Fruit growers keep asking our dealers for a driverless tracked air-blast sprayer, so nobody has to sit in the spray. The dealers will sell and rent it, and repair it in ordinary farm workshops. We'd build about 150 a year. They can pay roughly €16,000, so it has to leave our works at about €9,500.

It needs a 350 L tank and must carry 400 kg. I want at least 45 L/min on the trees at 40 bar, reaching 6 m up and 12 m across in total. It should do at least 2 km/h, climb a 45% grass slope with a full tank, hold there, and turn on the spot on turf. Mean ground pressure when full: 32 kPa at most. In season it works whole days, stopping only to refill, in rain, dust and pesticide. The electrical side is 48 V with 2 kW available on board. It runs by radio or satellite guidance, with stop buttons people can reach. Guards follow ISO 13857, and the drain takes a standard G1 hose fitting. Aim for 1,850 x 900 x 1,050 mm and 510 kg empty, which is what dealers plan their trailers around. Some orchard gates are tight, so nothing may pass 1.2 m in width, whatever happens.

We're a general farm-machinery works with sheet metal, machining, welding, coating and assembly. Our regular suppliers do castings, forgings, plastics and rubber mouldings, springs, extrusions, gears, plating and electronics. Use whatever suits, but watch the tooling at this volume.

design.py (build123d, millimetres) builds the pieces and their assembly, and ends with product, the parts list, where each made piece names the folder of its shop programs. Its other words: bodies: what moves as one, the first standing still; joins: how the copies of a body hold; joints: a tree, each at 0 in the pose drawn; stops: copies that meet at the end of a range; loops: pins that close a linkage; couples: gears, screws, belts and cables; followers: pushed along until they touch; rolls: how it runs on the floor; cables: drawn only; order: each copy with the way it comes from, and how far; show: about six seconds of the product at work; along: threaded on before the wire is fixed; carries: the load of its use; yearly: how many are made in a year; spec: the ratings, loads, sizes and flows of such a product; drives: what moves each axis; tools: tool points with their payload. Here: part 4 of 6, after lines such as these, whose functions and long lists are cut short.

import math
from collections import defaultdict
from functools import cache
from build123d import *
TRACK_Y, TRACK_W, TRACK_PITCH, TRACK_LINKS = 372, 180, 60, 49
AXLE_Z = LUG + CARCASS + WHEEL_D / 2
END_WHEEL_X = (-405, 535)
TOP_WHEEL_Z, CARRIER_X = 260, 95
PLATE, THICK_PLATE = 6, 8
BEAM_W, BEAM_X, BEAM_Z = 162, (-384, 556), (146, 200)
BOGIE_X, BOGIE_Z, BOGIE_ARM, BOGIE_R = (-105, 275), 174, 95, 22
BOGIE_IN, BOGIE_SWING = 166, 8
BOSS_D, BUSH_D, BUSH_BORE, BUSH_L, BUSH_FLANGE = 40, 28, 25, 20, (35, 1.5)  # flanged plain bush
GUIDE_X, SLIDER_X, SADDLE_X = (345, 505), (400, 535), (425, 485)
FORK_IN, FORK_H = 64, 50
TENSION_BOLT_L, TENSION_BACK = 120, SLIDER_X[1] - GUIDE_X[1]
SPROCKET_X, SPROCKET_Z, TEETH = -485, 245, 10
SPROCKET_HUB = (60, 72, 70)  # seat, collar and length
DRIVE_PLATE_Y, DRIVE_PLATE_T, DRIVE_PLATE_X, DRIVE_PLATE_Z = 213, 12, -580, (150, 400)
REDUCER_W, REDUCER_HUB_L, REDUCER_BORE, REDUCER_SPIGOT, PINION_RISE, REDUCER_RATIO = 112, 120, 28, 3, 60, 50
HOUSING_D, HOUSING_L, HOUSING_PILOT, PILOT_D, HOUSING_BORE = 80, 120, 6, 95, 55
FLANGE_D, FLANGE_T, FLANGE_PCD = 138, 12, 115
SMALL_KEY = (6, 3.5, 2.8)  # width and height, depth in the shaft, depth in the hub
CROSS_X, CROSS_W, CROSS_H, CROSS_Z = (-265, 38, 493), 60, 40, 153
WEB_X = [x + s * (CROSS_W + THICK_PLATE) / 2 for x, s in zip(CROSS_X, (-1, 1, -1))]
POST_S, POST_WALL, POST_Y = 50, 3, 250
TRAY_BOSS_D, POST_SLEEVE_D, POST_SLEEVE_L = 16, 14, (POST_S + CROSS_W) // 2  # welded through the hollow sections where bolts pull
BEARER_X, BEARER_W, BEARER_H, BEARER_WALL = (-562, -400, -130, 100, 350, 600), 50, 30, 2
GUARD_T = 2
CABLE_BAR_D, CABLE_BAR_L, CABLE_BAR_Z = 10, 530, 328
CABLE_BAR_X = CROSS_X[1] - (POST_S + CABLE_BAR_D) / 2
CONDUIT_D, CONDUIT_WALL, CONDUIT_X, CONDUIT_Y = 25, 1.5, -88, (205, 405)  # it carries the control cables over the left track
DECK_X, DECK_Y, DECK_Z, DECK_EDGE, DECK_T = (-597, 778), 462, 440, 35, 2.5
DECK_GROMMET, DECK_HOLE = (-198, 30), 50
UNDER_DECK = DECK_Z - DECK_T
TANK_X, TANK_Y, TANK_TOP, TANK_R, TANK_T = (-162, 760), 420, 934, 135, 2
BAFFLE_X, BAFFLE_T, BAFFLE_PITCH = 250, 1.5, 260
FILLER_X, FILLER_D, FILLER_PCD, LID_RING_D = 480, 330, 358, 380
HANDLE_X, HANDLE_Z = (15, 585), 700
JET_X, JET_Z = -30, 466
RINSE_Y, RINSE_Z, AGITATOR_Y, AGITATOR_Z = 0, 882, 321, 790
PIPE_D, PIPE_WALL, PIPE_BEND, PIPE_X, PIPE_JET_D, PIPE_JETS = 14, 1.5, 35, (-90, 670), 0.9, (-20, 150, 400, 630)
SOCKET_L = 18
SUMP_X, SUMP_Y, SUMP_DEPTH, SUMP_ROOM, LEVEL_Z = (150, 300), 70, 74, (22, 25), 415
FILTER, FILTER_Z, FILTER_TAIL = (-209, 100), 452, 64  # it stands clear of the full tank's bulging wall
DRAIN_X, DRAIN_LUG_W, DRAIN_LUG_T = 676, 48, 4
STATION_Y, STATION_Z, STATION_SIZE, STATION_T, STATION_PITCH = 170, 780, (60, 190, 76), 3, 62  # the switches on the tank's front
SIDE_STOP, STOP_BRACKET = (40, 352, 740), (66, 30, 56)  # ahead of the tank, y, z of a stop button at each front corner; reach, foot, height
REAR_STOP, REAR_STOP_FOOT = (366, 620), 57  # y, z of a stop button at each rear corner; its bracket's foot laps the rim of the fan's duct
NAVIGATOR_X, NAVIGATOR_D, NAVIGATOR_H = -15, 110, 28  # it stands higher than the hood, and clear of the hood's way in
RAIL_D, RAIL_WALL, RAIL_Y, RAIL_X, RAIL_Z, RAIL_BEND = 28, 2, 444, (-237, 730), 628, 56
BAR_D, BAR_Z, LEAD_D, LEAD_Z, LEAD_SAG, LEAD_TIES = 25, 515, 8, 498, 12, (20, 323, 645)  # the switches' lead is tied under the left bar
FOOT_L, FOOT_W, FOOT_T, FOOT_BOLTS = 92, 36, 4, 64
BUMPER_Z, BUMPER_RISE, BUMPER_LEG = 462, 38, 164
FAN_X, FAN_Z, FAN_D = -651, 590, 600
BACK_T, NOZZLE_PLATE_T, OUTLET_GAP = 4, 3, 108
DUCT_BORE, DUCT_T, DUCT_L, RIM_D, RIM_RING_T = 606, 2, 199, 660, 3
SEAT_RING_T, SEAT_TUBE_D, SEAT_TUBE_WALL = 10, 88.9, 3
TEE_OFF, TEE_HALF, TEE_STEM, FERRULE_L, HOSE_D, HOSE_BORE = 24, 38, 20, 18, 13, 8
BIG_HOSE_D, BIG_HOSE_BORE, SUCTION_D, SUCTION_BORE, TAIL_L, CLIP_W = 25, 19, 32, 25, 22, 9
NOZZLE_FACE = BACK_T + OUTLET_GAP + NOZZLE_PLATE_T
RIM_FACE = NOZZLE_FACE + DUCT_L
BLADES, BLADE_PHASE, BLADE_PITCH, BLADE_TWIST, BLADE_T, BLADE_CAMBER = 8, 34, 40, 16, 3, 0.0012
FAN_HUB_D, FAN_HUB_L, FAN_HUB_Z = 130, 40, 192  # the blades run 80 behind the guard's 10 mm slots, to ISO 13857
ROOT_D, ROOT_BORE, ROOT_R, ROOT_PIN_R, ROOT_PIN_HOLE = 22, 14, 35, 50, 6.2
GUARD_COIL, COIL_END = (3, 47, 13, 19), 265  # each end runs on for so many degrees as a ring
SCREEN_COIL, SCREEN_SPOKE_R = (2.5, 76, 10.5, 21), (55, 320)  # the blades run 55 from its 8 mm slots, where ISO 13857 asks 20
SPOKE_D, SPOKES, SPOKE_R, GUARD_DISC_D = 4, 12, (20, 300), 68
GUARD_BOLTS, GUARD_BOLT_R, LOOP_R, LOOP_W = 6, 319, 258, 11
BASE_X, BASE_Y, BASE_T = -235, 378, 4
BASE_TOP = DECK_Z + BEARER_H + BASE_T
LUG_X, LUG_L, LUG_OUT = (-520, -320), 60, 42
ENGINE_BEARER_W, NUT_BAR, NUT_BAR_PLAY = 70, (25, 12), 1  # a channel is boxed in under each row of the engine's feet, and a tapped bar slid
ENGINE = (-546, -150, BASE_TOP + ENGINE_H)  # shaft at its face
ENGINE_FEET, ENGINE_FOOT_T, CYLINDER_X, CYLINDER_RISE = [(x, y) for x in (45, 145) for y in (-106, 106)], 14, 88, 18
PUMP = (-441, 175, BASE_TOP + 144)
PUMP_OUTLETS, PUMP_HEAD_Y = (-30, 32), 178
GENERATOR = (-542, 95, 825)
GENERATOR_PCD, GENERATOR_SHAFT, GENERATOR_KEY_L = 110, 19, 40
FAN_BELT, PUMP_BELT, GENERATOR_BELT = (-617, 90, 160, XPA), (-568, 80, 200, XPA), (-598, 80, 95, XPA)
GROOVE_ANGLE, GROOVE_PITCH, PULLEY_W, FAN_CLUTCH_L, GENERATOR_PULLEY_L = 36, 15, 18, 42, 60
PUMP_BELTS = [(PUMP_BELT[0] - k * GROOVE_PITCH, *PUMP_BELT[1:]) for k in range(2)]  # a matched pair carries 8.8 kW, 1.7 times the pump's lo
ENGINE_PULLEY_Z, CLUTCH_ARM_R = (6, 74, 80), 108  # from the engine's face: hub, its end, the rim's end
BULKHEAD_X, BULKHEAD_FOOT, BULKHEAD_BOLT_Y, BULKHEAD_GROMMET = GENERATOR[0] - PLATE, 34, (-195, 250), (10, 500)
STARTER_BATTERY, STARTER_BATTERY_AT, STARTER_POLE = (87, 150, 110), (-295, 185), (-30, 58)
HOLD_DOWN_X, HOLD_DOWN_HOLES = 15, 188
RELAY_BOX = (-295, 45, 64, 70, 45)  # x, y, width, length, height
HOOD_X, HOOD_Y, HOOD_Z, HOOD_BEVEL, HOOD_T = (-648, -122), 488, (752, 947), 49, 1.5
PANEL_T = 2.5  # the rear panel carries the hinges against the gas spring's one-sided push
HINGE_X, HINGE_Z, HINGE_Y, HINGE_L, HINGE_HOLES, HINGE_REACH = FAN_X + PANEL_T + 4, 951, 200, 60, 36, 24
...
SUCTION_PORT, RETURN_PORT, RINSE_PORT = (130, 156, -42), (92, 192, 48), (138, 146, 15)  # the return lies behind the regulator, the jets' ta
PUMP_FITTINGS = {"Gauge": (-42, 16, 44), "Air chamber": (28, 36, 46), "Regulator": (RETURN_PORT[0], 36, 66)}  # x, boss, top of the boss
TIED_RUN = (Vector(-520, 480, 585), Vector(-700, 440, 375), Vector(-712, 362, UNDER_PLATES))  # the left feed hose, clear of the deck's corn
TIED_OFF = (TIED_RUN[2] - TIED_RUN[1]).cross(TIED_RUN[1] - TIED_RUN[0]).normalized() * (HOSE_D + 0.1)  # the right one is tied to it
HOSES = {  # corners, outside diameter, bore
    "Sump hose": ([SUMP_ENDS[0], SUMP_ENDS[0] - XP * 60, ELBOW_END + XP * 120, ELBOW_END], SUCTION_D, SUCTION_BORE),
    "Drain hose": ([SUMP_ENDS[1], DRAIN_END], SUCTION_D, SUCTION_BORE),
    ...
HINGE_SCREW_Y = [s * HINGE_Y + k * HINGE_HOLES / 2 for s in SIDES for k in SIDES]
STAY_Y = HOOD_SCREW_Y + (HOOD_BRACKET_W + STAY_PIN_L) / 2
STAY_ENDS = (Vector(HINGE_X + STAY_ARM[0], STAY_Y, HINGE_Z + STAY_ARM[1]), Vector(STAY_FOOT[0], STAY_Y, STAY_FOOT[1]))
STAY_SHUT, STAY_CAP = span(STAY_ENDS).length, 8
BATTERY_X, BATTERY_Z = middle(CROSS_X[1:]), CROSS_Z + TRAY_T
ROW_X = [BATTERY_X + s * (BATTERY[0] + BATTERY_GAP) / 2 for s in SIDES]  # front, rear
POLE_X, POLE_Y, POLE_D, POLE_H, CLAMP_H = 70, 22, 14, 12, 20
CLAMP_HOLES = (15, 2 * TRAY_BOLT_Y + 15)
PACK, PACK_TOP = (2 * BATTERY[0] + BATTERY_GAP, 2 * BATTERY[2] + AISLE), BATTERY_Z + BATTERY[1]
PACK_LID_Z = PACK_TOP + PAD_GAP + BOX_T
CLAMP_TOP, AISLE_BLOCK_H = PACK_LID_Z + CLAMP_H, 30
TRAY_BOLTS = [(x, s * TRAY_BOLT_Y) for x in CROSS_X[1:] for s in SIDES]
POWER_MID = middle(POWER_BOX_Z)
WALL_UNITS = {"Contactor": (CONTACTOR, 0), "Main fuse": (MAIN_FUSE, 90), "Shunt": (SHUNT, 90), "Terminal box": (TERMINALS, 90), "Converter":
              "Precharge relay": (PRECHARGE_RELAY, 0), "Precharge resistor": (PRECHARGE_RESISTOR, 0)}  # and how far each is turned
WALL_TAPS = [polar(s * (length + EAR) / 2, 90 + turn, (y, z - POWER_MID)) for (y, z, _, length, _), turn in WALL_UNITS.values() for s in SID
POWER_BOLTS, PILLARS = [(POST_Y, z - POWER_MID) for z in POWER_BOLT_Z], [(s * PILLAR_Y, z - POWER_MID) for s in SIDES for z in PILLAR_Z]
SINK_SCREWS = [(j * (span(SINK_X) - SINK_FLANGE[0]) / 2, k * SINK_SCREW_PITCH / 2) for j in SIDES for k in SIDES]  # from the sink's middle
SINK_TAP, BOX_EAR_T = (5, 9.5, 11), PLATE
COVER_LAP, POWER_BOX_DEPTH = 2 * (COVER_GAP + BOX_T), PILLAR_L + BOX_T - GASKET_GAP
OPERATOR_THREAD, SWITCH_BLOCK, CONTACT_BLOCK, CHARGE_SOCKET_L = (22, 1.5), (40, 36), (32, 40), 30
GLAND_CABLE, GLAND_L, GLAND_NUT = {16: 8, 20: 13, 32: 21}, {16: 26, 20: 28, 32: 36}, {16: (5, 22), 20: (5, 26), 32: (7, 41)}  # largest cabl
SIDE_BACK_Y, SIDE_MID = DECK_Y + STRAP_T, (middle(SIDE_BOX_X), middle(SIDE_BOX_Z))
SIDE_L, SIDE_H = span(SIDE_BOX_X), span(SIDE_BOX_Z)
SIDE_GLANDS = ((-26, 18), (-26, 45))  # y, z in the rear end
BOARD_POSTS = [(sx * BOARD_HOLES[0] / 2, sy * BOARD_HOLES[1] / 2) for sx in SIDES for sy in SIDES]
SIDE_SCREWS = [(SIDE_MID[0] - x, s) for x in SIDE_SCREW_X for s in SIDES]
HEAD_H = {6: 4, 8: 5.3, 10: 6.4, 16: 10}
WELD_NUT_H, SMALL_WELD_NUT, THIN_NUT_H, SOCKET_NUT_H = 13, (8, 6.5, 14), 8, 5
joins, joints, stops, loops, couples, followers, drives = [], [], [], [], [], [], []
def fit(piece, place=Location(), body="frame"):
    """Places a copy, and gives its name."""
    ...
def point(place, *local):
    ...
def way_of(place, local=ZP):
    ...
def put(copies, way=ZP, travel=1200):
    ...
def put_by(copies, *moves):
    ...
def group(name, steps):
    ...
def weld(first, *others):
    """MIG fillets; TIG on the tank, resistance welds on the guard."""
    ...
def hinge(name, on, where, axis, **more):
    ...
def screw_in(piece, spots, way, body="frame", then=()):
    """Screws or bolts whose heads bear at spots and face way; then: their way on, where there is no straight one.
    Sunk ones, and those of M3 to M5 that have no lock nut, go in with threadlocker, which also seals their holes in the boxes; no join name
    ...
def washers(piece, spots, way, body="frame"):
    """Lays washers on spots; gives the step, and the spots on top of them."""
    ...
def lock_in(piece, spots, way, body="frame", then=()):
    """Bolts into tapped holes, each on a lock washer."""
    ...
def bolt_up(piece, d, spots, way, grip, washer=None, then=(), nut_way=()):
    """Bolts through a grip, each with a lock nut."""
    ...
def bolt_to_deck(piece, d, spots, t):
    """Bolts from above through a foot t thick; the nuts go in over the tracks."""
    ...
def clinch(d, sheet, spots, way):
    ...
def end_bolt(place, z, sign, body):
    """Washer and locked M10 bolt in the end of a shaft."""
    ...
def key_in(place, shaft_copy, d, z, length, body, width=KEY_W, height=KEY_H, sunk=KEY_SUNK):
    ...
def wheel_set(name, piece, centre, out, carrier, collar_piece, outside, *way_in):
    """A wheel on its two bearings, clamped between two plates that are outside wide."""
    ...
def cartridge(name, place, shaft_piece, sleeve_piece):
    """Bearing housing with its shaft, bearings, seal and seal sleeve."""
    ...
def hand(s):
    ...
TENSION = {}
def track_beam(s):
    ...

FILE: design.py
def chassis():
    beams = [track_beam(s) for s in SIDES]
    cross = [fit("Tray beam" if k else "Cross beam", at((x, -BEAM_IN_Y, CROSS_Z + CROSS_H / 2), YP)) for k, x in enumerate(CROSS_X)]
    rails = [fit("Deck rail", at((RAIL_START, s * POST_Y, CONDUIT_Z), XP)) for s in SIDES]
    z = UNDER_DECK - BEARER_H / 2
    bearers = [fit("Deck bearer", at((x, POST_S / 2 - POST_Y, z), YP)) for x in BEARER_X]
    deck = fit("Deck", at((middle(DECK_X), 0, DECK_Z), -ZP))
    posts, liners, outriggers, plates, gussets = [], [], [], [], []
    for s, rail in zip(SIDES, rails):
        mine = [fit("Front upright" if k == 2 else "Upright", Pos(x, s * POST_Y, POST_Z[0])) for k, x in enumerate(CROSS_X)]
        arms = [fit("Outrigger", at((x, s * (POST_Y + POST_S / 2), z), YP * s)) for x in BEARER_X]
        plate = fit("Drive plate", Pos(SPROCKET_X, s * (DRIVE_PLATE_Y + DRIVE_PLATE_T / 2), SPROCKET_Z))
        sleeves = [fit("Upright sleeve", at((CROSS_X[2] - POST_S / 2, s * POST_Y, height), XP)) for height in POWER_BOLT_Z]
        weld(mine[2], *sleeves)
        weld(TENSION[s][0], *cross)
        for beam, post, x in zip(cross, mine, WEB_X):
            gussets.append(fit("Beam gusset", at((x, s * BEAM_IN_Y, 0), ZP, XP * s)))
            weld(gussets[-1], beam, TENSION[s][0])
            weld(post, beam, rail)
        weld(rail, plate, *bearers, *arms)
        weld(plate, cross[0], mine[0])
        posts, liners, outriggers, plates = posts + mine, liners + sleeves, outriggers + arms, plates + [plate]
    weld(deck, *rails, *bearers, *outriggers)
    bosses = [fit("Tray boss", at((*p, POST_Z[0]), -ZP)) for p in TRAY_BOLTS]
    weld(cross[1], *bosses[:2])
    weld(cross[2], *bosses[2:])
    bar = fit("Cable bar", at((CABLE_BAR_X, -CABLE_BAR_L / 2, CABLE_BAR_Z), YP))
    weld(bar, *posts[1::3])
    grommet = fit("Deck grommet", Pos(*DECK_GROMMET, DECK_Z))
    joins.append([grommet, deck, "snap"])
    conduit = fit("Conduit", at((CONDUIT_X, CONDUIT_Y[0], CONDUIT_Z), YP))
    lugs = [fit("Drain lug", at((DRAIN_X, 0, OUTLET_Z), XP)), fit("Isolator lug", at(ISOLATOR_AT, XP))]
    weld(rails[0], conduit)
    seats = [fit("Rail boss", Pos(*p, POST_Z[1])) for p in FRONT_LUG_BOLTS]
    for rail, seat in zip(rails, seats):
        weld(rail, seat)
    weld(deck, *lugs)
    bushes = [fit("Conduit bush", at((CONDUIT_X, y, CONDUIT_Z), YP * s)) for y, s in zip(CONDUIT_Y[::-1], SIDES)]
    joins.extend([bush, conduit, "press"] for bush in bushes)
    return [put(cross), put(bosses, ZP, 60), *beams, *[put(f"@{hand(s)} beam", YP * s, 400) for s in SIDES], put(gussets), put(posts), put(liners, XP, 60),
            put(bar), put(rails), put(seats, ZP, 60), put(conduit, YP, 300), put(plates), put(bearers), put(outriggers), put(deck), put(lugs, -ZP, 400),
            put(grommet, ZP, 20), *[put_by(bush, YP * s * 15, ZP * -45, YP * s * 80, ZP * -400) for bush, s in zip(bushes, SIDES)],
            put(fit("Deck elbow", at((*FILTER, UNDER_DECK), -ZP)), -ZP, 400), put(fit("Back nut G1", Pos(*FILTER, DECK_Z)), ZP, 40)]


def sprocket_drive(s):
    name, out = f"{hand(s)} sprocket", YP * s
    rotor_body, flange = f"{hand(s)} rotor", Vector(SPROCKET_X, s * FLANGE_Y, SPROCKET_Z)
    place = at(flange, out, (cos(TOOTH_ANGLE), 0, sin(TOOTH_ANGLE)))
    box = Pos(SPROCKET_X, s * (DRIVE_PLATE_Y - REDUCER_W / 2), SPROCKET_Z)
    pinion = box * Pos(0, 0, PINION_RISE)
    case, wheel, motor = fit("Reducer case", box), fit("Reducer wheel", place, name), fit("Motor case", pinion)
    rotor, brake = fit("Motor rotor", pinion, rotor_body), fit("Motor brake", pinion)
    spindle, steps = cartridge(name, place, "Sprocket shaft", "Seal sleeve")
    steps += [put(fit("Shim ring", place * Pos(0, 0, REDUCER_Z[1]), name), -out, 130), *[key_in(place, spindle, *seat, name) for seat in SPROCKET_SHAFT[2]],
              key_in(place * Rot(0, 0, 180), spindle, *SPROCKET_KEY, name)]
    hub, sprocket = fit("Sprocket hub", place * Pos(0, 0, SPROCKET_HUB_Z), name), fit("Sprocket", place * Pos(0, 0, SPROCKET_MID_Z), name)
    weld(hub, sprocket)
    hinge(name, "frame", flange, YP)
    hinge(rotor_body, "frame", pinion.position, XP)
    couples.append({"follows": rotor_body, "drive": name, "ratio": REDUCER_RATIO, "between": [rotor, wheel], "unit": True})
    drives.append({"joint": name, "by": [motor, rotor], "rated": 231, "peak": 350, "speed": 336, "brake": True})
    return sprocket, [
        put_by([case, wheel, motor, rotor, brake], -out * 5, -XP * 700),
        group(name + " bearing", steps), put(f"@{name} bearing", out, 400),
        *lock_in("Bolt M8x40", [flange + Vector(u, s * FLANGE_T, v) for u, v in FLANGE_BOLTS], out), *end_bolt(place, REDUCER_Z[0], -1, name),
        group(name, [put(hub), put(sprocket, out, 80)]), put("@" + name, out, 200), *end_bolt(place, SPROCKET_HUB_Z + SPROCKET_HUB[2], 1, name)]


def running_gear(s):
    y, out, side = s * TRACK_Y, YP * s, hand(s)
    _, bosses, lugs, guide, nut = TENSION[s]
    sprocket, steps = sprocket_drive(s)
    track, wheels = fit("Track", Pos(0, y, 0)), {}
    for k, (end, x, boss) in enumerate(zip(("rear", "front"), BOGIE_X, bosses)):
        name, centre = f"{side} {end} bogie", Vector(x, y, BOGIE_Z)
        hinge(name, "frame", centre, YP, range=[-BOGIE_SWING, BOGIE_SWING], holds_by="load")
        for way in (out, -out):
            bush = fit("Bogie bush", at(centre + way * BEAM_W / 2, way))
            joins.append([bush, boss, "press"])  # the bush is sold 0.05 over its size and drawn as fitted
            steps += [put(bush, way, 40), put(fit("Bogie seal", at(centre + way * (BEAM_W + BOGIE_IN) / 4, way)), way, 10)]
        steps += [put(fit("Grease nipple", Pos(centre + ZP * BOSS_D / 2)), ZP, 60), put(fit("Bogie pivot", at(centre, out), name), out, 200)]
        for way in (out, -out):
            plate, face = fit("Bogie plate", Pos(centre + way * (BOGIE_IN + PLATE) / 2), name), centre + way * (BOGIE_IN / 2 + PLATE)
            washer, seat = washers("Thick washer M10", [face], way, name)
            steps += [put(plate, way, 8), washer, *lock_in("Bolt M10x25", seat, way, name)]
        stops.extend({"joint": name, "at": angle, "between": [plate, lug]} for angle, lug in zip((BOGIE_SWING, -BOGIE_SWING), lugs[2 * k:]))
        for j in (-1, 1):
            wheel_name = f"{side} road wheel {2 * k + (j + 3) // 2}"
            wheels[wheel_name], more = wheel_set(wheel_name, "Road wheel", Vector(x + j * BOGIE_ARM, y, AXLE_Z), out, name, "Bogie collar", BOGIE_W, -ZP * 200)
            steps += more
    for end, x in zip(("rear", "front"), END_WHEEL_X):
        wheels[f"{side} {end} wheel"], more = wheel_set(f"{side} {end} wheel", "End wheel", Vector(x, y, AXLE_Z), out, "frame", "End collar", BEAM_W, -ZP * 200)
        steps += more
    wheels[f"{side} carrier"], more = wheel_set(f"{side} carrier", "Idler wheel", Vector(CARRIER_X, y, TOP_WHEEL_Z), out, "frame", "Idler collar", FORK_W,
                                                ZP * 20, -XP * 150, out * 300)
    steps += more
    # The tension bolt turns in the guide's weld nut and pushes the fork against the track's pull; a lock nut keeps the setting.
    # The range ends at a taut new track; bolt and slider have 20 more for a worn one
    line, fork, screw = Vector(0, y, TOP_WHEEL_Z), f"{side} fork", f"{side} tension bolt"
    slider, heel = fit("Tension slider", at(line + XP * SLIDER_X[0], XP), fork), fit("Slider cap", at(line + XP * SLIDER_X[0], -XP), fork)
    bridge = fit("Fork bridge", at(line + XP * SLIDER_X[1], XP), fork)
    cheeks = [fit("Fork cheek", at(line + Vector(SLIDER_X[1] + THICK_PLATE, k * (FORK_IN + THICK_PLATE) / 2, 0), YP), fork) for k in SIDES]
    weld(slider, heel, bridge)
    weld(bridge, *cheeks)
    bolt = fit(f"Bolt M16x{TENSION_BOLT_L}", at(line + XP * (SLIDER_X[0] - THICK_PLATE - TENSION_BOLT_L), -XP), screw)
    lock = fit("Thin nut M16", at(line + XP * (GUIDE_X[0] - THICK_PLATE - WELD_NUT_H), -XP), screw)
    joints.append({"name": screw, "type": "screw", "on": "frame", "moves": screw, "at": list(line), "axis": list(-XP), "pitch": PITCH[16],
                   "range": [0, 360 * (SLIDER_X[0] - GUIDE_X[0] + WELD_NUT_H) / PITCH[16]], "comes_out": True, "holds_by": [lock, nut]})
    joints.append({"name": fork, "type": "slide", "on": "frame", "moves": fork, "at": list(line), "axis": list(XP), "range": [-TENSION_BACK, 0]})
    stops.append({"joint": fork, "at": -TENSION_BACK, "between": [bridge, guide]})
    followers.append({"joint": fork, "between": [heel, bolt], "toward": -1})
    steps += [group(f"{side} tension bolt", [put(bolt), put(lock, XP, 90)]), put_by(f"@{side} tension bolt", -XP * 72, out * 200),
              group(f"{side} fork", [put(slider), put(heel, -XP, 30), put(bridge, XP, 30), put(cheeks, XP, 30)]), put(f"@{side} fork", XP, 400)]
    wheels[f"{side} idler"], more = wheel_set(f"{side} idler", "Idler wheel", line + XP * IDLER_X, out, fork, "Idler collar", FORK_W, XP * 300)
    couples.extend({"follows": name, "drive": f"{side} sprocket", "between": [wheel, sprocket], "belt": track} for name, wheel in wheels.items())
    return steps + more + [{"put": [track], "in_place": "wound"}]


def rear_guard():
    guard = fit("Rear guard", Pos(DRIVE_PLATE_X, 0, DRIVE_PLATE_Z[0]))
    return [put(guard, -XP, 200), *[step for s in SIDES for step in lock_in("Bolt M8x16", [(x, s * (FLANGE_Y + GUARD_T), z) for x, z in GUARD_SCREWS], YP * s)]]


def unit_on(piece, place, size, screw, way=ZP):
    """A unit and the screws through its two ears."""
    return [put(fit(piece, place), way, 100), screw_in(screw, [point(place, 0, s * (size[1] + EAR) / 2, EAR_T) for s in SIDES], way)]


PACK_MID, PACK_FUSE_AT = BATTERY_Z + BATTERY[1] / 2, Vector(BATTERY_X, (PACK_FUSE[1] - AISLE) / 2 + 2, BATTERY_Z)


def pole(row, s, high, side):
    """On the upper (high = 1) or lower pole of the left (s = 1) or right block in a row; the poles lie at the pack's ends."""
    middle_of = Vector(ROW_X[row] + SIDES[row] * POLE_X, s * (AISLE - POLE_H) / 2, PACK_MID + high * POLE_Y)
    return middle_of + side * (POLE_H if side.Y else POLE_D) / 2


def on_lid(port, height=0):
    x, y, _ = LID_PORTS[port]
    return Vector(BATTERY_X + x, y, PACK_LID_Z + height)


def batteries():
    """The clamps hold the lid on its gasket, and the blocks under its pads."""
    under = CROSS_Z - TRAY_STRAP[1]
    straps, pan = [fit("Tray strap", Pos(0, s * TRAY_BOLT_Y, CROSS_Z)) for s in SIDES], fit("Battery tray", Pos(BATTERY_X, 0, CROSS_Z))
    weld(pan, *straps)
    wall = Vector(BATTERY_X, 0, CROSS_Z + TRAY_H - PAD_W / 2 - 10)
    lining = [fit(piece, at(wall + way * s * (size / 2 + PAD_GAP), way * -s, ZP)) for piece, way, size in zip(("Long pad", "Short pad"), (XP, YP), PACK) for s in SIDES]
    fuse = fit("Pack fuse", Pos(PACK_FUSE_AT))
    joins.extend([stuck, pan, "glue"] for stuck in (*lining, fuse))
    steps, cells = [put(straps), put(pan), put(lining), put(fuse)], []
    for row, (x, end) in enumerate(zip(ROW_X, SIDES)):
        for s in SIDES:
            cells.append(fit("Battery", at((x, s * PACK[1] / 2, PACK_MID), YP * -s, XP * end)))
            boots = [fit("Pole boot", at(pole(row, s, high, YP * s), YP * -s, XP * -end)) for high in SIDES if row or high < 0]
            buffers = [fit("Aisle block", Pos(x, 0, PACK_MID))] if s > 0 else []
            joins.extend([[boot, cells[-1], "press"] for boot in boots] + [[rubber, cells[-1], "glue"] for rubber in buffers])
            steps += [group(f"block {len(cells)}", [put(cells[-1]), put(boots + buffers, YP * -s, 30)]), put(f"@block {len(cells)}")]
    cap = fit("Link cover", at(pole(0, -1, 1, -YP) + YP, YP, -ZP))
    top = at((BATTERY_X, 0, PACK_LID_Z), -ZP)
    lid, gasket = fit("Battery lid", top), fit("Battery gasket", top * Pos(0, 0, BOX_T))
    pads = [fit("Long pad", at((x, 0, PACK_TOP + PAD_GAP), -ZP)) for x in ROW_X]
    joins.extend([[cap, cells[0], "snap"], *[[rubber, lid, "glue"] for rubber in (gasket, *pads)]])
    ports = [fit(piece, Pos(on_lid(name))) for name, piece in zip(LID_PORTS, ("Pack terminal", "Pack terminal", "Battery probe", "Battery vent"))]
    nuts = [fit(f"Gland nut M{size}", at(on_lid(name, -BOX_T), -ZP)) for name, (_, _, size) in LID_PORTS.items()]
    bars = [fit("Battery clamp", at((x, -middle(CLAMP_HOLES), CLAMP_TOP - CLAMP_H / 2), YP)) for x in ROW_X]
    steps += [put(cap, ZP, 60),
              group("battery lid", [put(lid), put(gasket, -ZP, 30), put(pads, -ZP, 30), put(ports, ZP, 60), put(nuts, -ZP, 50)]), put("@battery lid"), put(bars),
              *bolt_up("Bolt M8x130", 8, [(x, s * TRAY_BOLT_Y, under) for x in ROW_X for s in SIDES], -ZP, CLAMP_TOP - under),
              *unit_on("Battery socket", Pos(ROW_X[1], 0, CLAMP_TOP), PACK_SOCKET, "Screw M5x6")]
    plug = fit("Battery plug", Pos(ROW_X[1] - PACK_SOCKET[0] / 2, 0, CLAMP_TOP))
    joins.append([plug, "Battery socket-1", "press"])  # its contacts' springs hold it
    return [group("batteries", steps), put_by("@batteries", ZP * (HEAD_H[8] + 0.5 - under), XP * 900), *lock_in("Bolt M8x20", [(*p, under) for p in TRAY_BOLTS], -ZP),
            put_by(plug, XP * -180, ZP * -400)]


def glands(spots, thread, way):
    """Glands whose bodies stand at spots, each with its lock nut behind the sheet."""
    return [put([fit(f"Gland M{thread}", at(p, way)) for p in spots], way, 20),
            put([fit(f"Gland nut M{thread}", at(Vector(p) - way * BOX_T, -way)) for p in spots], -way, 15)]


def power_box():
    place = at((POWER_BOX_X, 0, POWER_MID), XP)
    box = fit("Power box", place)
    ears = [fit("Box ear", at((POWER_BOX_X, 0, POWER_MID), -XP, YP * s)) for s in SIDES]
    weld(box, *ears)
    sink_screws = [[Vector(middle(SINK_X) + u, s * POWER_BOX_Y, POWER_MID + v) for u, v in SINK_SCREWS] for s in SIDES]
    steps = [put(box), put(ears, -XP, 20), clinch(5, box, [point(place, *p, 0) for p in WALL_TAPS], -XP),
             *[clinch(5, box, [p - YP * s * BOX_T for p in spots], YP * -s) for s, spots in zip(SIDES, sink_screws)]]
    for thread in GLAND_CABLE:
        steps += glands([(POWER_BOX_X, y, z) for y, z, size in GLANDS.values() if size == thread], thread, -XP)
    for piece, ((y, z, *size), turn) in WALL_UNITS.items():
        steps += unit_on(piece, place * Pos(y, z - POWER_MID, BOX_T) * Rot(0, 0, turn), size, "Screw M5x10", XP)
    for s, spots in zip(SIDES, sink_screws):
        name, foot = f"{hand(s)} controller", Vector(middle(SINK_X), s * POWER_BOX_Y, SINK_Z[0])
        steps += [group(name, [put(fit("Heat sink", at(foot, ZP, XP * s))),
                               *unit_on("Motor controller", at(foot + ZP * span(SINK_Z) / 2, YP * -s), CONTROLLER, "Screw M5x10", YP * -s)]),
                  put("@" + name, YP * s, 100), screw_in("Screw M5x10", [p + YP * s * SINK_FLANGE[1] for p in spots], YP * s)]
    steps += [put([fit("Pillar", place * Pos(*p, BOX_T)) for p in PILLARS], XP, 200), screw_in("Sunk screw M8x20", [point(place, *p, -BOX_EAR_T) for p in PILLARS], -XP)]
    face = POWER_BOX_X + PILLAR_L + 2 * BOX_T
    cover, gasket = fit("Power cover", at((face, 0, POWER_MID), -XP, -YP)), fit("Cover gasket", at((face - BOX_T, 0, POWER_MID), -XP, -YP))
    joins.append([gasket, cover, "glue"])
    seals, seats = washers("Sealing washer M8", [(face, y, z + POWER_MID) for y, z in PILLARS], XP)
    return [group("power box", steps), put_by("@power box", XP * 40, ZP * -40, XP * 400),
            *bolt_up("Bolt M8x75", 8, [point(place, s * x, y, 0) for s in SIDES for x, y in POWER_BOLTS], XP, BOX_EAR_T + POST_SLEEVE_L, nut_way=[XP * -25, ZP * -400]),
            group("power cover", [put(cover), put(gasket, -XP, 30)]), put_by("@power cover", XP * 16, ZP * -75, XP * 300), seals, screw_in("Bolt M8x16", seats, XP)]


def isolator():
    where = Vector(ISOLATOR_AT)
    return [put(fit("Isolator handle", at(where + XP * DRAIN_LUG_T, XP)), XP, 60), put_by(fit("Isolator", at(where, -XP)), XP * -14, ZP * -400)]


SIDE_PLACE = at((SIDE_MID[0], SIDE_BACK_Y, SIDE_MID[1]), YP, -XP)
BOARD_PLACE = SIDE_PLACE * Pos(SIDE_MID[0] - BOARD_X, 0, STANDOFF_L)


def side_box():
    box, strap = fit("Side box", SIDE_PLACE), fit("Box strap", at((middle(SIDE_BOLT_X), DECK_Y, SIDE_BOLT_Z), YP))
    weld(box, strap)
    posts = [fit("Standoff M3", BOARD_PLACE * Pos(*p, -STANDOFF_L)) for p in BOARD_POSTS]
    joins.extend([post, box, "press"] for post in posts)
    top = Vector(RECEIVER_X, SIDE_BACK_Y + RECEIVER_OUT, SIDE_BOX_Z[1])
    ears = [top + XP * s * RECEIVER_EARS / 2 for s in SIDES]
    face = at(point(SIDE_PLACE, 0, 0, SIDE_BOX_DEPTH), -YP, -XP)
    cover, gasket = fit("Side cover", face), fit("Side gasket", face * Pos(0, 0, BOX_T))
    joins.append([gasket, cover, "glue"])

    def wall(s, out):
        return [point(SIDE_PLACE, x, s * (SIDE_H / 2 + out), SIDE_SCREW_OUT) for x, k in SIDE_SCREWS if k == s]

    return [group("side box", [put(box), put(strap, -YP, 20), put(posts, -YP, 20), *[clinch(5, box, wall(s, 0), ZP * s) for s in SIDES],
                               clinch(5, box, [p - ZP * BOX_T for p in ears], -ZP), put(fit("Receiver", Pos(top)), ZP, 50),
                               screw_in("Screw M5x10", [p + ZP * EAR_T for p in ears], ZP), *glands([point(SIDE_PLACE, SIDE_L / 2, *p) for p in SIDE_GLANDS], 16, -XP),
                               put(fit("Control board", BOARD_PLACE), YP, 100), screw_in("Screw M3x6", [point(BOARD_PLACE, *p, BOARD_T) for p in BOARD_POSTS], YP)]),
            put("@side box", YP, 200), *bolt_up("Bolt M8x20", 8, [(x, SIDE_BACK_Y, SIDE_BOLT_Z) for x in SIDE_BOLT_X], YP, STRAP_T + DECK_T,
                                                 nut_way=[YP * -16, ZP * -35, YP * 200]),
            group("side cover", [put(cover), put(gasket, -YP, 40)]), put("@side cover", YP, 200),
            *[screw_in("Screw M5x10", wall(s, COVER_LAP / 2), ZP * s) for s in SIDES]]


def rearward(x, y, z):
    """A place whose z runs rearward and whose y runs up."""
    return at((x, y, z), -XP, -YP)


FAN = rearward(FAN_X, 0, FAN_Z)


def fan_housing():
    back, ring = fit("Back plate", FAN), fit("Seat ring", FAN * Pos(0, 0, BACK_T))
    cone = fit("Cone", FAN * at((0, 0, BACK_T + CONE_DEPTH), -ZP))
    rods = [fit("Spacer rod", FAN * Pos(*p, 0)) for p in RODS]
    floor, plate = fit("Outlet floor", FAN * Pos(0, 0, BACK_T)), fit("Nozzle plate", FAN * Pos(0, 0, BACK_T + OUTLET_GAP))
    collar_ring, duct = fit("Duct ring", FAN * Pos(0, 0, NOZZLE_FACE)), fit("Duct", FAN * Pos(0, 0, NOZZLE_FACE))
    base = fit("Engine base", Pos(0, 0, DECK_Z))
    bearers = [fit("Base bearer", at((FAN_X, y, DECK_Z + BEARER_H / 2), XP)) for y in BASE_BEARER_Y]
    bearers += [fit("Engine bearer", Pos(FAN_X, y + SLOT_OFF, DECK_Z)) for y in ENGINE_ROWS]
    bars = [fit("Nut bar", Pos(FAN_X, y, BASE_TOP - BASE_T - NUT_BAR[1] / 2)) for y in ENGINE_ROWS]
    beam = fit("Base beam", at((BASE_BEAM_X, -BASE_BEAM_Y, DECK_Z + BEARER_H / 2), YP))
    gussets = [fit("Base gusset", Pos(FAN_X, s * (BASE_Y + BASE_T / 2), DECK_Z)) for s in SIDES]
    lugs = [[fit("Base lug", at((x, s * BASE_Y, DECK_Z), ZP, XP * s)) for x in LUG_X] for s in SIDES]
    toes = [fit("Base lug", at((BASE_X, y, DECK_Z), ZP, -YP)) for _, y in FRONT_LUG_BOLTS]
    posts = [fit("Generator post", at((FAN_X, *p), XP)) for p in STANDS]
    tube, ribs = fit("Seat tube", FAN * Pos(0, 0, BACK_T + SEAT_RING_T)), [fit("Guard rib", Pos(FAN_X, y, BASE_TOP)) for y in RIB_Y]
    nuts = [fit("Weld nut M8", at((*p, BASE_TOP - BASE_T), -ZP)) for p in PUMP_BOLTS + BULKHEAD_BOLTS + BRACE_BOLTS]
    wires = FAN * Pos(0, 0, BACK_T + CONE_DEPTH + SPOKE_D / 2)
    spokes = [fit("Screen spoke", wires * Rot(0, 0, k * 360 / SPOKES) * at(XP * SCREEN_SPOKE_R[0], XP)) for k in range(SPOKES)]
    coil = fit("Screen coil", wires * Pos(0, 0, (SPOKE_D + SCREEN_COIL[0]) / 2))
    for piece in (coil, cone, plate):
        weld(piece, *spokes)
    weld(back, ring, cone, floor, base, *rods, *gussets, *posts, *ribs, *bearers)
    weld(beam, base, *bearers)
    weld(tube, ring, cone)
    weld(plate, floor, collar_ring, *rods)
    rim = fit("Duct rim", FAN * Pos(0, 0, RIM_FACE - RIM_RING_T))
    weld(duct, collar_ring, rim)
    brackets = [fit("Rear stop bracket", at(where - XP * SIDE_STOP[0], ZP * s)) for s, where in zip(SIDES, REAR_STOPS)]
    weld(rim, *brackets)
    weld(base, *bearers, *gussets, *lugs[0], *lugs[1], *toes, *ribs, *nuts)
    return [put(back), put(ring, -XP, 50), put(tube, -XP, 200), put(cone, -XP, 200), put(rods, -XP, 200), put(floor, -XP, 200),
            group("outlet screen", [put(coil), put(spokes, XP, 30)]), put("@outlet screen", -XP, 200), put(plate, -XP, 200),
            put(collar_ring, -XP, 50), put(duct, -XP, 300), put(rim, -XP, 50),
            *[put(bracket, YP * s, 100) for s, bracket in zip(SIDES, brackets)], put(base, XP, 100), put(nuts, -ZP, 50), put(bars, -ZP, 200), put(bearers, -ZP, 200),
            put(beam, -ZP, 200), put(gussets, XP, 100), *[put(mine, YP * s, 50) for s, mine in zip(SIDES, lugs)], put(toes, XP, 50), put(ribs, XP, 100), put(posts, XP, 100)]


def fan():
    place = FAN * Pos(0, 0, -FLANGE_T) * Rot(0, 0, BLADE_PHASE - HUB_SOCKETS[0])
    spindle, steps = cartridge("fan", place, "Fan shaft", "Fan sleeve")
    keys = [key_in(place, spindle, *seat, "fan") for seat in FAN_SHAFT[2]]
    wheel, coil = fit("Fan clutch", place * Pos(0, 0, -HOUSING_PILOT - FAN_CLUTCH_L), "fan"), fit("Fan clutch coil", rearward(FAN_CLUTCH_X, 0, FAN_Z))
    hub_place = place * Pos(0, 0, FLANGE_T + FAN_HUB_Z)
    impeller = [put(fit("Fan hub", hub_place, "fan"))]
    for a in HUB_SOCKETS:
        socket = hub_place * Pos(0, 0, FAN_HUB_L / 2) * Rot(0, 0, a)
        impeller.append(put(fit("Fan blade", socket * Rot(BLADE_PITCH, 0, 0), "fan"), way_of(socket, XP), 60))
    pins = [point(hub_place, *polar(ROOT_PIN_R, a), 0) for a in HUB_SOCKETS]
    impeller += [screw_in("Cap screw M6x50", [p - XP * FAN_HUB_L for p in pins], -XP, "fan"), put([fit("Lock nut M6", at(p, XP), "fan") for p in pins], XP, 15)]
    hinge("fan", "frame", FAN.position, -XP)
    return wheel, [group("fan bearing", steps + keys), put("@fan bearing", XP, 600), *lock_in("Bolt M8x30", [point(FAN, *p, -FLANGE_T) for p in FLANGE_BOLTS], XP),
                   put([wheel, coil], XP, 500), screw_in("Screw M5x6", [point(FAN, *CLUTCH_TAP) + XP * EAR_T], XP), *end_bolt(place, -HOUSING_PILOT - FAN_CLUTCH_L, -1, "fan"),
                   group("impeller", impeller), put("@impeller", -XP, 300), *end_bolt(place, FLANGE_T + FAN_HUB_Z + FAN_HUB_L, 1, "fan")]

def guard():
    wires = FAN * Pos(0, 0, RIM_FACE + SPOKE_D / 2)
    coil, disc = fit("Guard coil", wires * Pos(0, 0, (SPOKE_D + GUARD_COIL[0]) / 2)), fit("Guard disc", wires * Pos(0, 0, SPOKE_D / 2))
    spokes = [fit("Guard spoke", wires * Rot(0, 0, k * 360 / SPOKES) * at(XP * SPOKE_R[0], XP)) for k in range(SPOKES)]
    loops = [fit("Guard loop", wires * Rot(0, 0, a)) for a in GUARD_BOLT_ANGLES]
    weld(coil, *spokes, *loops)
    weld(disc, *spokes)
    spots = [point(FAN, *polar(GUARD_BOLT_R, a), RIM_FACE + SPOKE_D) for a in GUARD_BOLT_ANGLES]
    return [group("guard", [put(coil), put(spokes, XP, 30), put(loops, XP, 30), put(disc, -XP, 30)]), put("@guard", -XP, 100),
            *[step for p, a in zip(spots, GUARD_BOLT_ANGLES)
              for step in bolt_up("Bolt M6x20", 6, [p], -XP, SPOKE_D + RIM_RING_T, "Thick washer M6", nut_way=[XP * 12, way_of(FAN, (*polar(60, a), 0))])]]


ARC_TEES, NOZZLE_TIPS = [], {}  # the lowest tee of each arc: right, left


def feed_arc(s):
    """Six fittings with their hoses behind the nozzle plate, six nozzles in front of it; s is 1 on the right."""
    steps, nozzles, last = [], [], None
    for k, (x, y, aim) in enumerate(NOZZLES):
        place = FAN * Pos(s * x, y, NOZZLE_FACE) * Rot(0, 0, s * aim)
        down = way_of(place, -YP)
        fitting = fit("Feed tee" if k else "Feed elbow", place)
        steps.append(put(fitting, down, 30))
        if last:
            joins.append([fitting, last, "crimp"])
        if k + 1 < len(NOZZLES):
            last = fit(("Arc hose", "Knee hose", "Drop hose")[max(k - 2, 0)], place * Pos(0, 0, TEE_OFF) * Rot(0, 90 - 90 * s, 0))
            joins.append([fitting, last, "crimp"])
            steps.append(put(last, down, 30))
        name, stem = f"{hand(-s)} nozzle {k + 1}", place * at(ZP * -NOZZLE_PLATE_T, -ZP, XP * s)
        pair = [fit("Nozzle body", stem), fit("Nozzle head", stem, name)]
        hinge(name, "frame", stem.position, XP, holds_by=pair)
        NOZZLE_TIPS[name] = point(stem, HEAD_ARM - 4, 0, HEAD_Z)
        nozzles += [put_by(fit("Thin nut G1_4", stem), XP * TEE_STEM, way_of(stem, XP) * 150), put_by(pair, XP * 16, way_of(stem, XP) * 150)]
    ARC_TEES.append(fitting)
    # The arc goes in from the side, ahead of the rear stop button's bracket
    return [group(f"{hand(-s)} feed arc", steps), put_by(f"@{hand(-s)} feed arc", -XP * (TEE_STEM + 5), YP * -s * 300), *nozzles]


def stop_button(where, way, t):
    """Through a wall t thick."""
    return [put(fit("Stop button", at(where, way)), way, 30), put_by(fit("Stop contacts", at(where - way * t, -way)), way * -15, ZP * -100)]


def belt_case():
    """The hood's rear panel goes over the posts, before the bulkhead ties their ends."""
    panel = fit("Hood panel", Pos(FAN_X, 0, 0))
    steps = [put(panel)]
    for s in SIDES:
        pin = Vector(HINGE_X, s * HINGE_Y, HINGE_Z)
        leaves = [fit("Hinge fixed leaf", at(pin, XP, -ZP)), fit("Hinge moving leaf", Pos(pin), "hood")]
        weld(panel, leaves[0])
        steps.append(put(leaves, XP, 50))
    steps = [group("hood panel", steps), put("@hood panel", XP, 500), *bolt_up("Bolt M6x16", 6, [(FAN_X + PANEL_T, *p) for p in PANEL_BOLTS], XP, PANEL_T + BACK_T)]
    wall, brace, grommet = fit("Bulkhead"), fit("Bulkhead brace"), fit("Bulkhead grommet", at((BULKHEAD_X, *BULKHEAD_GROMMET), XP))
    weld(wall, brace)
    joins.append([grommet, wall, "snap"])
    return steps + [group("bulkhead", [put(wall), put(brace, XP, 50), put(grommet, XP, 20)]), put("@bulkhead", XP, 600),
                    *lock_in("Bolt M8x20", [(*p, BASE_TOP + BASE_T) for p in BULKHEAD_BOLTS + BRACE_BOLTS], ZP)]


def power_pack(fan_clutch):
    place, y = Pos(*PUMP), SUCTION_PORT[1] - 10
    pump = [fit(piece, place) for piece in ("Pump case", "Pump base", "Pump head")]
    pump += [fit(piece, place * Pos(x, y, z)) for piece, (x, _, z) in PUMP_FITTINGS.items()]
    pump_crank = fit("Pump crank", rearward(*PUMP), "pump")
    valves = [[fit(piece, place * Pos(x, PUMP_HEAD_Y, 4)) for piece in ("Section valve", "Valve lever")] for x in PUMP_OUTLETS]
    joins.extend([*pair, "press"] for pair in valves)
    steps = [put(pump + [pump_crank], YP, 500), *lock_in("Bolt M8x20", [(*p, BASE_TOP + BASE_T) for p in PUMP_BOLTS], ZP), *[put(pair, YP, 50) for pair in valves]]

    place, hub = rearward(*GENERATOR), GENERATOR[0] - GENERATOR_PULLEY_X
    case, rotor = fit("Generator case", place), fit("Generator rotor", place, "generator")
    generator_pulley = fit("Generator pulley", place * Pos(0, 0, hub), "generator")
    steps += [group("generator", [put([case, rotor]), put(fit("Generator plate", place), -XP, 60),
                                  screw_in("Sunk screw M8x20", [point(place, *p, PLATE) for p in GENERATOR_BOLTS], -XP),
                                  key_in(place, rotor, GENERATOR_SHAFT, hub + GENERATOR_PULLEY_L / 2, GENERATOR_KEY_L, "generator", SMALL_KEY[0], *SMALL_KEY[:2]),
                                  put(generator_pulley, -XP, 80), *end_bolt(place, hub + GENERATOR_PULLEY_L, 1, "generator")]),
              put("@generator", XP, 500), *lock_in("Bolt M8x30", [(GENERATOR[0], *p) for p in STANDS], XP)]

    place, shaft_place = Pos(*ENGINE), rearward(*ENGINE)
    engine = [fit(piece, place) for piece in ("Engine block", "Engine shroud", "Fuel tank", "Muffler", "Air cleaner", "Starter")]
    engine += [fit("Valve cover", place * CYLINDER * Pos(0, 0, HEAD_TOP)), fit("Cylinder cowl", place * CYLINDER),
               fit("Dipstick", place * at(OIL_FILLER[0], OIL_FILLER[1]) * Pos(0, 0, OIL_FILLER[2]))]
    crank, pulley = fit("Crankshaft", shaft_place, "engine"), fit("Engine pulley", shaft_place, "engine")
    steps += [group("engine", [put(engine + [crank]), key_in(shaft_place, crank, ENGINE_SHAFT, 38, 50, "engine"), put(pulley, -XP, 100),
                               *end_bolt(shaft_place, ENGINE_PULLEY_Z[1], 1, "engine")]), put_by("@engine", ZP * 5, XP * 600),
              *[step for y, way in zip(ENGINE_ROWS, ([YP * -400], [YP * 25, XP * 600]))
                for step in lock_in("Bolt M10x40", [(FAN_X + x, y, BASE_TOP + ENGINE_FOOT_T) for x in NUT_BAR_TAPS], ZP, then=way)]]

    hinge("engine", "frame", ENGINE, -XP)
    hinge("pump", "frame", PUMP, -XP)
    hinge("generator", "frame", GENERATOR, -XP)
    # At 40 bar the pump takes 5.1 kW, the fan 3.4 and the generator 2.35; with the belts' loss that is 11.4 of the engine's 12.
    drives.append({"joint": "engine", "by": [engine[0], crank], "rated": 31.8, "peak": 35, "speed": 21600})
    for name, wheel, belts in (("pump", pump_crank, PUMP_BELTS), ("generator", generator_pulley, [GENERATOR_BELT]), ("fan", fan_clutch, [FAN_BELT])):
        bands = [fit(f"{name.title()} belt", rearward(belt[0], *ENGINE[1:])) for belt in belts]
        couples.append({"follows": name, "drive": "engine", "between": [wheel, pulley], "belt": bands[0]})
        steps += [{"put": [band], "in_place": "wound"} for band in bands]  # endless; it goes over the pulley's end with the engine slid inward
    raised = {f"Hinge moving leaf-{k}": [-40, 0, 40] for k in (1, 2)}  # the hinges' leaves are turned up to let the cover in
    return steps + [{**put(fit("Belt cover"), ZP, 500), "aside": raised}, *[screw_in("Screw M5x6", spots, YP * s) for s, spots in zip(SIDES, CASE_SCREWS)]]


def engine_electrics():
    place, top = Pos(*STARTER_BATTERY_AT, BASE_TOP), STARTER_BATTERY[2]
    battery, strap = fit("Starter battery", place), fit("Hold down", place * Pos(HOLD_DOWN_X, 0, 0))
    pad = fit("Starter pad", place * at((HOLD_DOWN_X, 0, top + PAD_GAP), -ZP))
    joins.append([pad, strap, "glue"])
    return [put(battery, ZP, 400), put(fit("Pole fuse", place * Pos(STARTER_POLE[0], -STARTER_POLE[1], top + POLE_H)), ZP, 30),
            group("hold down", [put(strap), put(pad, -ZP, 150)]), put("@hold down", ZP, 400), screw_in("Screw M5x6", [(*p, BASE_TOP + STRAP_T) for p in HOLD_DOWN_TAPS], ZP),
            *unit_on("Relay box", at((*RELAY_BOX[:2], BASE_TOP), ZP, -YP), RELAY_BOX[2:], "Screw M5x6")]


def spray_unit():
    steps = fan_housing()
    wheel, more = fan()
    steps += more + feed_arc(1) + feed_arc(-1) + guard() + belt_case() + power_pack(wheel) + engine_electrics()
    steps += [step for s, where in zip(SIDES, REAR_STOPS) for step in stop_button(where, YP * s, STATION_T)]
    return [group("spray unit", steps), put("@spray unit"), *bolt_to_deck("Bolt M10x20", 10, LUG_BOLTS, BASE_T),
            *lock_in("Bolt M10x25", [(*p, DECK_Z + BASE_T) for p in FRONT_LUG_BOLTS], ZP)]


STATION = Vector(TANK_X[1], STATION_Y, STATION_Z)
SIDE_STOPS = [Vector(TANK_X[1] + SIDE_STOP[0], s * SIDE_STOP[1], SIDE_STOP[2]) for s in SIDES]
REAR_STOPS = [Vector(FAN_X - RIM_FACE + RIM_RING_T + SIDE_STOP[0], s * REAR_STOP[0], REAR_STOP[1]) for s in SIDES]


def tank():
    level = Pos(0, 0, TANK_FLOOR)
    floor, shell = fit("Tank floor", level), fit("Tank shell", level)
    baffle, rear, front = (fit(piece, Pos(x, 0, TANK_FLOOR)) for piece, x in (("Tank baffle", BAFFLE_X), ("Tank rear", TANK_X[0]), ("Tank front", TANK_X[1] - TANK_T)))
    weld(shell, floor, baffle, rear, front)
    weld(floor, baffle, rear, front)
    sump, ends = fit("Sump", Pos(0, 0, DECK_Z)), [fit("Sump end", Pos(x, 0, DECK_Z)) for x in (SUMP_X[0] - TANK_T, SUMP_X[1])]
    weld(floor, sump, *ends)
    weld(sump, *ends)
    pipe, cap = fit("Agitator pipe", Pos(0, AGITATOR_Y, TANK_FLOOR)), fit("Pipe cap", Pos(PIPE_X[1], AGITATOR_Y, TANK_FLOOR))
    weld(pipe, cap, rear)
    weld(cap, floor)
    channels = [fit("Charger rail", Pos(TANK_X[0], CHARGER_AT[0] + s * CHARGER_HOLES[0] / 2, CHARGER_AT[1])) for s in SIDES]
    weld(rear, *channels)
    welding = [put(floor), put(sump, -ZP, 50), put(ends, -ZP, 100), put(rear), group("agitator", [put(pipe), put(cap, XP, 20)]), put("@agitator", XP, 1000),
               put(baffle), put(shell), put(front, XP, 50), put(channels, -XP, 30)]
    fitting, under = [], []  # the sump's fittings go in under the deck
    for socket, wall, where, way, piece, turn, *then in (
            ("Socket G1", ends[0], (SUMP_X[0] - TANK_T, 0, OUTLET_Z), -XP, "Hose tail", YP, XP * -170, ZP * -500),
            ("Socket G1", ends[1], (SUMP_X[1] + TANK_T, 0, OUTLET_Z), XP, "Hose tail", YP, YP * 100, XP * 600),
            ("Socket G3_4", shell, (JET_X, TANK_Y, JET_Z), YP, "Jet elbow", -XP), ("Socket G1_4", rear, (TANK_X[0], RINSE_Y, RINSE_Z), -XP, "Rinse elbow", -ZP),
            ("Socket G1_4", rear, (TANK_X[0], AGITATOR_Y, AGITATOR_Z), -XP, "Agitator tee", -YP),
            ("Socket G1_4", sump, (middle(SUMP_X), -SUMP_Y, LEVEL_Z), -YP, "Level switch", XP, ZP * -30, YP * -70, XP * 700)):
        boss = fit(socket, at(where, way))
        weld(wall, boss)
        welding.append(put(boss, way, 30))
        (under if then else fitting).append(put_by(fit(piece, at(Vector(where) + way * SOCKET_L, way, turn)), way * 30, *then))
    bracket, navigator = fit("Switch bracket", Pos(STATION)), fit("Navigator", Pos(NAVIGATOR_X, 0, TANK_TOP))
    weld(front, bracket)
    joins.append([navigator, shell, "glue"])
    welding.append(put(bracket, XP, 30))
    stop, knob, socket = (STATION + p for p in STATION_HOLES)
    fitting += [put(navigator, ZP, 50), *stop_button(stop, XP, STATION_T), put(fit("Switch knob", at(knob, XP)), XP, 30),
                put_by(fit("Main switch", at(knob - XP * STATION_T, -XP)), XP * -15, ZP * -100), put(fit("Charge socket", at(socket, XP)), XP, 40),
                put_by(fit("Socket nut", at(socket - XP * STATION_T, -XP)), XP * -CHARGE_SOCKET_L, ZP * -100)]
    for s in SIDES:
        for k, x in enumerate(HANDLE_X):
            name, place = f"{hand(s)} handle {k + 1}", at((x, s * TANK_Y, HANDLE_Z), YP * s, XP * -s)
            pair = [fit("Handle clip", place), fit("Handle bail", place, name)]
            weld(shell, pair[0])
            hinge(name, "frame", point(place, 0, 0, HANDLE_OFF), XP * s, slack=True)
            welding.append(put(pair, YP * s, 30))
        bracket = fit("Hood bracket", Pos(TANK_X[0], s * HOOD_SCREW_Y, HOOD_Z[1] - HOOD_T))
        nut = fit("Weld nut M6", at((HOOD_SCREW_X, s * HOOD_SCREW_Y, HOOD_Z[1] - HOOD_T - HOOD_BRACKET_T), -ZP))
        weld(rear, bracket)
        weld(bracket, nut)
        welding += [put(bracket, -XP, 30), put(nut, -ZP, 10)]
    for s, where in zip(SIDES, SIDE_STOPS):
        bracket = fit("Stop bracket", at(where - XP * SIDE_STOP[0], ZP * s))
        weld(front, bracket)
        welding.append(put(bracket, XP, 30))
        fitting += stop_button(where, YP * s, STATION_T)
    lug = fit("Tank lug", at(STAY_ENDS[1] - YP * STAY_PIN_L / 2, YP))
    weld("Hood bracket-1", lug)
    welding.append(put(lug, -XP, 30))
    mouth = Vector(FILLER_X, 0, TANK_TOP)
    ring, lid = fit("Lid ring", Pos(mouth)), [fit(piece, Pos(mouth + ZP * LID_RING_H), "lid") for piece in ("Lid", "Breather")]
    joints.append({"name": "lid", "type": "screw", "on": "frame", "moves": "lid", "at": list(mouth), "axis": list(ZP), "pitch": LID_THREAD[1], "range": [0, 1500], "comes_out": True})
    basket = fit("Strainer", Pos(mouth - ZP * 20))
    joins.append([basket, ring, "rests"])
    fitting += [put(ring, ZP, 60), screw_in("Tapping screw 4.8x16", [(*p, TANK_TOP + 5) for p in FILLER_SCREWS], ZP),
                put(basket, ZP, 200), put(lid, ZP, 60)]
    return [group("tank", welding + fitting + charger()), put("@tank"), *bolt_to_deck("Bolt M8x16", 8, TANK_BOLTS, TANK_T), *under,
            put_by(fit("Suction filter", Pos(*FILTER, FILTER_Z)), ZP * 50, YP * 450)]


CHARGER_PLACE = rearward(TANK_X[0] - CHARGER_RAIL[0], *CHARGER_AT)


def charger():
    """Its nuts go in at the rails' open ends."""
    steps = [put(fit("Charge regulator", CHARGER_PLACE), -XP, 100)]
    for k in SIDES:
        spots = [point(CHARGER_PLACE, s * CHARGER_HOLES[0] / 2, k * CHARGER_HOLES[1] / 2, EAR_T) for s in SIDES]
        steps += bolt_up("Bolt M6x16", 6, spots, -XP, EAR_T + CHARGER_RAIL[2], nut_way=[XP * 12, ZP * k * 60])
    return steps


def drain():
    """The tail's thread clamps the valve to the lug."""
    place = Pos(DRAIN_X + DRAIN_LUG_T, 0, OUTLET_Z)
    valve = [fit("Drain valve", place), fit("Drain lever", place, "drain")]
    hinge("drain", "frame", point(place, BALL_X, 0, 0), -YP, range=[0, 90], holds_by=valve)
    stops.extend({"joint": "drain", "at": angle, "between": valve} for angle in (0, 90))
    return [put_by(fit("Hose tail", at((DRAIN_X, 0, OUTLET_Z), -XP)), XP * -16, YP * 100, XP * 300), put_by(valve, XP * 12, ZP * -10, XP * 200)]


def rails():
    bumper, steps = fit("Bumper", Pos(RAIL_X[1], 0, BUMPER_Z)), []
    for s in SIDES:
        y = s * RAIL_Y
        hoop, bar = fit("Rail hoop", Pos(RAIL_X[0], y, RAIL_FOOT_Z)), fit("Rail bar", Pos(RAIL_X[0], y, BAR_Z))
        feet = [fit("Rail foot", Pos(x, y, RAIL_FOOT_Z)) for x in RAIL_X]
        brace = fit("Bumper brace", Pos(RAIL_X[1], y, BAR_Z))
        weld(hoop, bar, bumper, brace, *feet)
        weld(bumper, brace)
        steps += [group(f"{hand(s)} rail", [put(hoop), put(bar, -ZP, 120), put(feet, -ZP, 30)]), put(f"@{hand(s)} rail", -XP, 100), put(brace, YP * s, 50)]
    ties = [fit("Lead tie", at((x, RAIL_Y, BAR_Z), XP, -ZP)) for x in LEAD_TIES]
    joins.extend([tie, "Rail bar-1", "tie"] for tie in ties)
    front = max(x for x, _ in RAIL_BOLTS)  # these two bolts lie under the bumper, and go in from below
    return [group("rails", [put(bumper), *steps]), put_by("@rails", ZP * 3, XP * 30, ZP * 700),
            *bolt_to_deck("Bolt M8x45", 8, [(x, y) for x, y in RAIL_BOLTS if x < front], FOOT_T),
            *[step for s in SIDES for step in bolt_up("Bolt M8x16", 8, [(front, s * RAIL_Y, UNDER_DECK)], -ZP, FOOT_T + DECK_T, nut_way=[ZP * 10.5, YP * s * 100])],
            *[{"put": [tie], "in_place": "tied"} for tie in ties]]


def hoses():
    """Thick hoses carry no pressure, and are pushed on their tails and clipped; the thin ones end in ferrules, like those of the arcs."""
    # The tails' barbs and the swivel nuts behind the ferrules are left out
    copies = {name: fit(name) for name in HOSES}
    steps = [{"put": [copy], "in_place": "threaded"} for copy in copies.values()]
    for name, *tails in (("Sump hose", "Hose tail-1", "Deck elbow-1"), ("Drain hose", "Hose tail-2", "Hose tail-3"), ("Suction hose", "Suction filter-1", "Pump head-1"),
                         ("Return hose", "Jet elbow-1", "Pump head-1")):
        joins.extend([copies[name], tail, "press"] for tail in tails)
        corners, d, _ = HOSES[name]
        for end, beside in (corners[:2], corners[:-3:-1]):
            way = (beside - end).normalized()
            worm = -YP if end.Z < DECK_Z else -ZP if d == SUCTION_D else ZP
            clip = fit(f"Hose clip {d}", at(end + way * 5, way, worm))
            joins.append([clip, copies[name], "clamp"])
            steps.append({"put": [clip], "along": copies[name]})
    for name, *ferrules in (("Left feed hose", "Section valve-1", ARC_TEES[1]), ("Right feed hose", "Section valve-2", ARC_TEES[0]),
                            ("Rinse hose", "Pump head-1", "Agitator tee-1"), ("Link hose", "Agitator tee-1", "Rinse elbow-1")):
        joins.extend([copies[name], ferrule, "crimp"] for ferrule in ferrules)
    for leg, share in ((0, 0.2), (0, 0.85), (1, 0.6)):
        start, end = TIED_RUN[leg:leg + 2]
        tie = fit("Cable tie", at(start + (end - start) * share + TIED_OFF / 2, end - start, TIED_OFF))
        joins.append([tie, copies["Left feed hose"], "tie"])
        steps.append({"put": [tie], "in_place": "tied"})
    return steps


def hood_swing():
    """The angle at which the gas spring has its full length."""
    arm, foot = (end - Vector(HINGE_X, STAY_Y, HINGE_Z) for end in STAY_ENDS)
    opened = math.acos((arm.length ** 2 + foot.length ** 2 - STAY_L ** 2) / (2 * arm.length * foot.length))
    return round(math.degrees(opened) - arm.get_angle(foot), 1)


def hood():
    (eye, foot), along, half = STAY_ENDS, span(STAY_ENDS).normalized(), YP * STAY_PIN_L / 2
    cover, lug, top = fit("Hood", Location(), "hood"), fit("Hood lug", at(eye + half, -YP, ZP), "hood"), HOOD_Z[1]
    weld(cover, lug)
    place = at(eye, along, YP.cross(along))
    stay = [fit("Stay tube", place, "stay"), fit("Stay rod", place, "stay rod")]
    spots = [Vector(HINGE_X + HINGE_REACH, y, top) for y in HINGE_SCREW_Y]
    under_skirt = [ZP * -200, YP * 200]
    steps = [put(stay, ZP, 300), put(fit("Stay pin", at(foot - half, YP)), YP, 60),
             put_by(fit("Lock nut M6", at(foot - half - YP * STAY_LUG_T, -YP)), YP * -12, XP * -50, ZP * 300),
             group("hood", [put(cover), put(lug, -ZP, 250)]), put_by("@hood", XP * 45, ZP * 300), screw_in("Screw M5x10", [p + ZP * 2 for p in spots], ZP, "hood"),
             *[put_by([fit("Lock nut M5", at(p - ZP * HOOD_T, -ZP), "hood") for p in spots if s * p.Y > 0],
                      ZP * -10, YP * s * 180, ZP * -200, YP * s * 200) for s in SIDES],
             put_by(fit("Stay pin", at(eye + half, -YP), "hood"), YP * -36, *under_skirt),
             put_by(fit("Lock nut M6", at(eye + half + YP * STAY_LUG_T, YP), "hood"), YP * 12, *under_skirt)]
    turns = {f"{hand(s)} hood screw": 4320 for s in SIDES}
    for s, name in zip(SIDES, turns):
        where = Vector(HOOD_SCREW_X, s * HOOD_SCREW_Y, top)
        washer, (seat,) = washers("Wave washer M6", [where], ZP, name)
        steps += [washer, put(fit("Hand screw", Pos(seat), name), ZP, 30)]
        joints.append({"name": name, "type": "screw", "on": "frame", "moves": name, "at": list(where), "axis": list(ZP), "pitch": PITCH[6], "range": [0, turns[name]],
                       "comes_out": True})
    hinge("hood", "frame", (HINGE_X, 0, HINGE_Z), -YP, range=[0, hood_swing()], after=turns, holds_by=stay)
    hinge("stay", "hood", eye, YP)
    joints.append({"name": "stay rod", "type": "slide", "on": "stay", "moves": "stay rod", "at": list(eye), "axis": list(along), "range": [0, round(STAY_L - STAY_SHUT, 1)]})
    loops.append({"between": ["stay rod", "frame"], "at": list(foot), "axis": list(YP)})
    stops.extend([{"joint": "hood", "at": 0, "between": [cover, "Hood bracket-1"]}, {"joint": "hood", "at": hood_swing(), "between": stay}])
    return steps


order = (chassis() + running_gear(1) + running_gear(-1) + rear_guard() + power_box() + batteries() + spray_unit() + tank() + isolator() + drain()
         + rails() + hoses() + side_box() + hood())


# ---------------------------------------------------------------- pieces

BLUE, GREY, WHITE, ZINC = "#1478cd paint", "#3c4047 paint", "#e4e6ea paint", "zinc steel"
S235, S355, DC01, INOX, C45, IRON = "mild steel S235", "structural steel S355", "steel DC01", "stainless steel 304", "steel C45", "cast iron"


def made(material, finish, *names):
    return {name: {"folder": name.lower().replace(" ", "_"), "material": material, "finish": finish} for name in names}


def thread(male, size, start, end):
    return {"male": male, "d": size[0], "pitch": size[1], "from": list(start), "to": list(end)}


def bought(what, finish, material, grams, *threads):
    return {"bought": what, "finish": finish, "material": material, "grams": grams, **({"threads": list(threads)} if threads else {})}


M8, M10, STEEL, ALLOY = (8, PITCH[8]), (10, PITCH[10]), "steel", "aluminium"
GEAR_MOTOR = "hypoid reducer 075 1:50, 350 N m, 90% efficient, with brushless motor 48 V 1500 W 2800 rpm, Hall sensors and spring brake 8 N m"
PETROL_ENGINE = "petrol engine 196F, 500 cc, 12 kW, governed at 3600 rpm, with 12 V starter, 18 A charging coil, starter relay and energise-to-run ignition relay"
PLUNGER_PUMP = "three-plunger spray pump 65 L/min, 4 MPa, 1440 rpm, with 12 V 45 W clutch pulley 2 x SPA 200, regulator, air chamber and gauge"
FAN_CLUTCH = "electromagnetic clutch pulley 12 V 45 W, 60 N m, bore 30, SPA 160"
SECTION_VALVE = "solenoid valve G1/2, 50 bar, 12 V 10 W, normally closed, with hand lever"
DRAIN_VALVE = "angle ball valve G1 with lever, PTFE seats"
ALTERNATOR = "permanent-magnet generator 72 V 2000 W at 3000 rpm, three-phase"
NOZZLE = "brass twin roll-over spray nozzle with G1/4 union nut, shut-off and friction packing, 3.75 L/min at 30 bar"
GAS_SPRING = "gas spring 8/19, 535 long, stroke 220, 200 N, with eyes"
TANK_LID, HINGE, HANDLE = "vented double-walled tank lid 355", "steel butt hinge 60 x 60, weld-on", "stainless weld-on folding handle 90"

pieces = {
    **made(S235, GREY, "Beam side", "Beam top", "Pivot boss", "Bogie stop", "Carrier lug", "Guide saddle", "Tension guide", "Guide cap", "Tension slider",
           "Slider cap", "Fork bridge", "Fork cheek", "Bogie plate", "Cross beam", "Tray beam", "Upright", "Front upright", "Deck rail", "Deck bearer",
           "Outrigger", "Deck", "Drive plate", "Rear guard", "Battery tray", "Tray strap", "Battery clamp", "Box strap", "Generator plate",
           "Tray boss", "Upright sleeve", "Cable bar", "Conduit", "Drain lug", "Box ear", "Bulkhead", "Bulkhead brace", "Belt cover", "Hold down",
           "Beam web", "Beam gusset", "Isolator lug", "Rail boss"),
    **made(S355, GREY, "Sprocket hub"),
    **made(S355, WHITE, "Rail foot"),
    **made(DC01, GREY, "Power box", "Power cover", "Side box", "Side cover", "Battery lid"),
    **made("wear steel 450 HB", GREY, "Sprocket"),
    **made(IRON, BLUE, "Road wheel"),
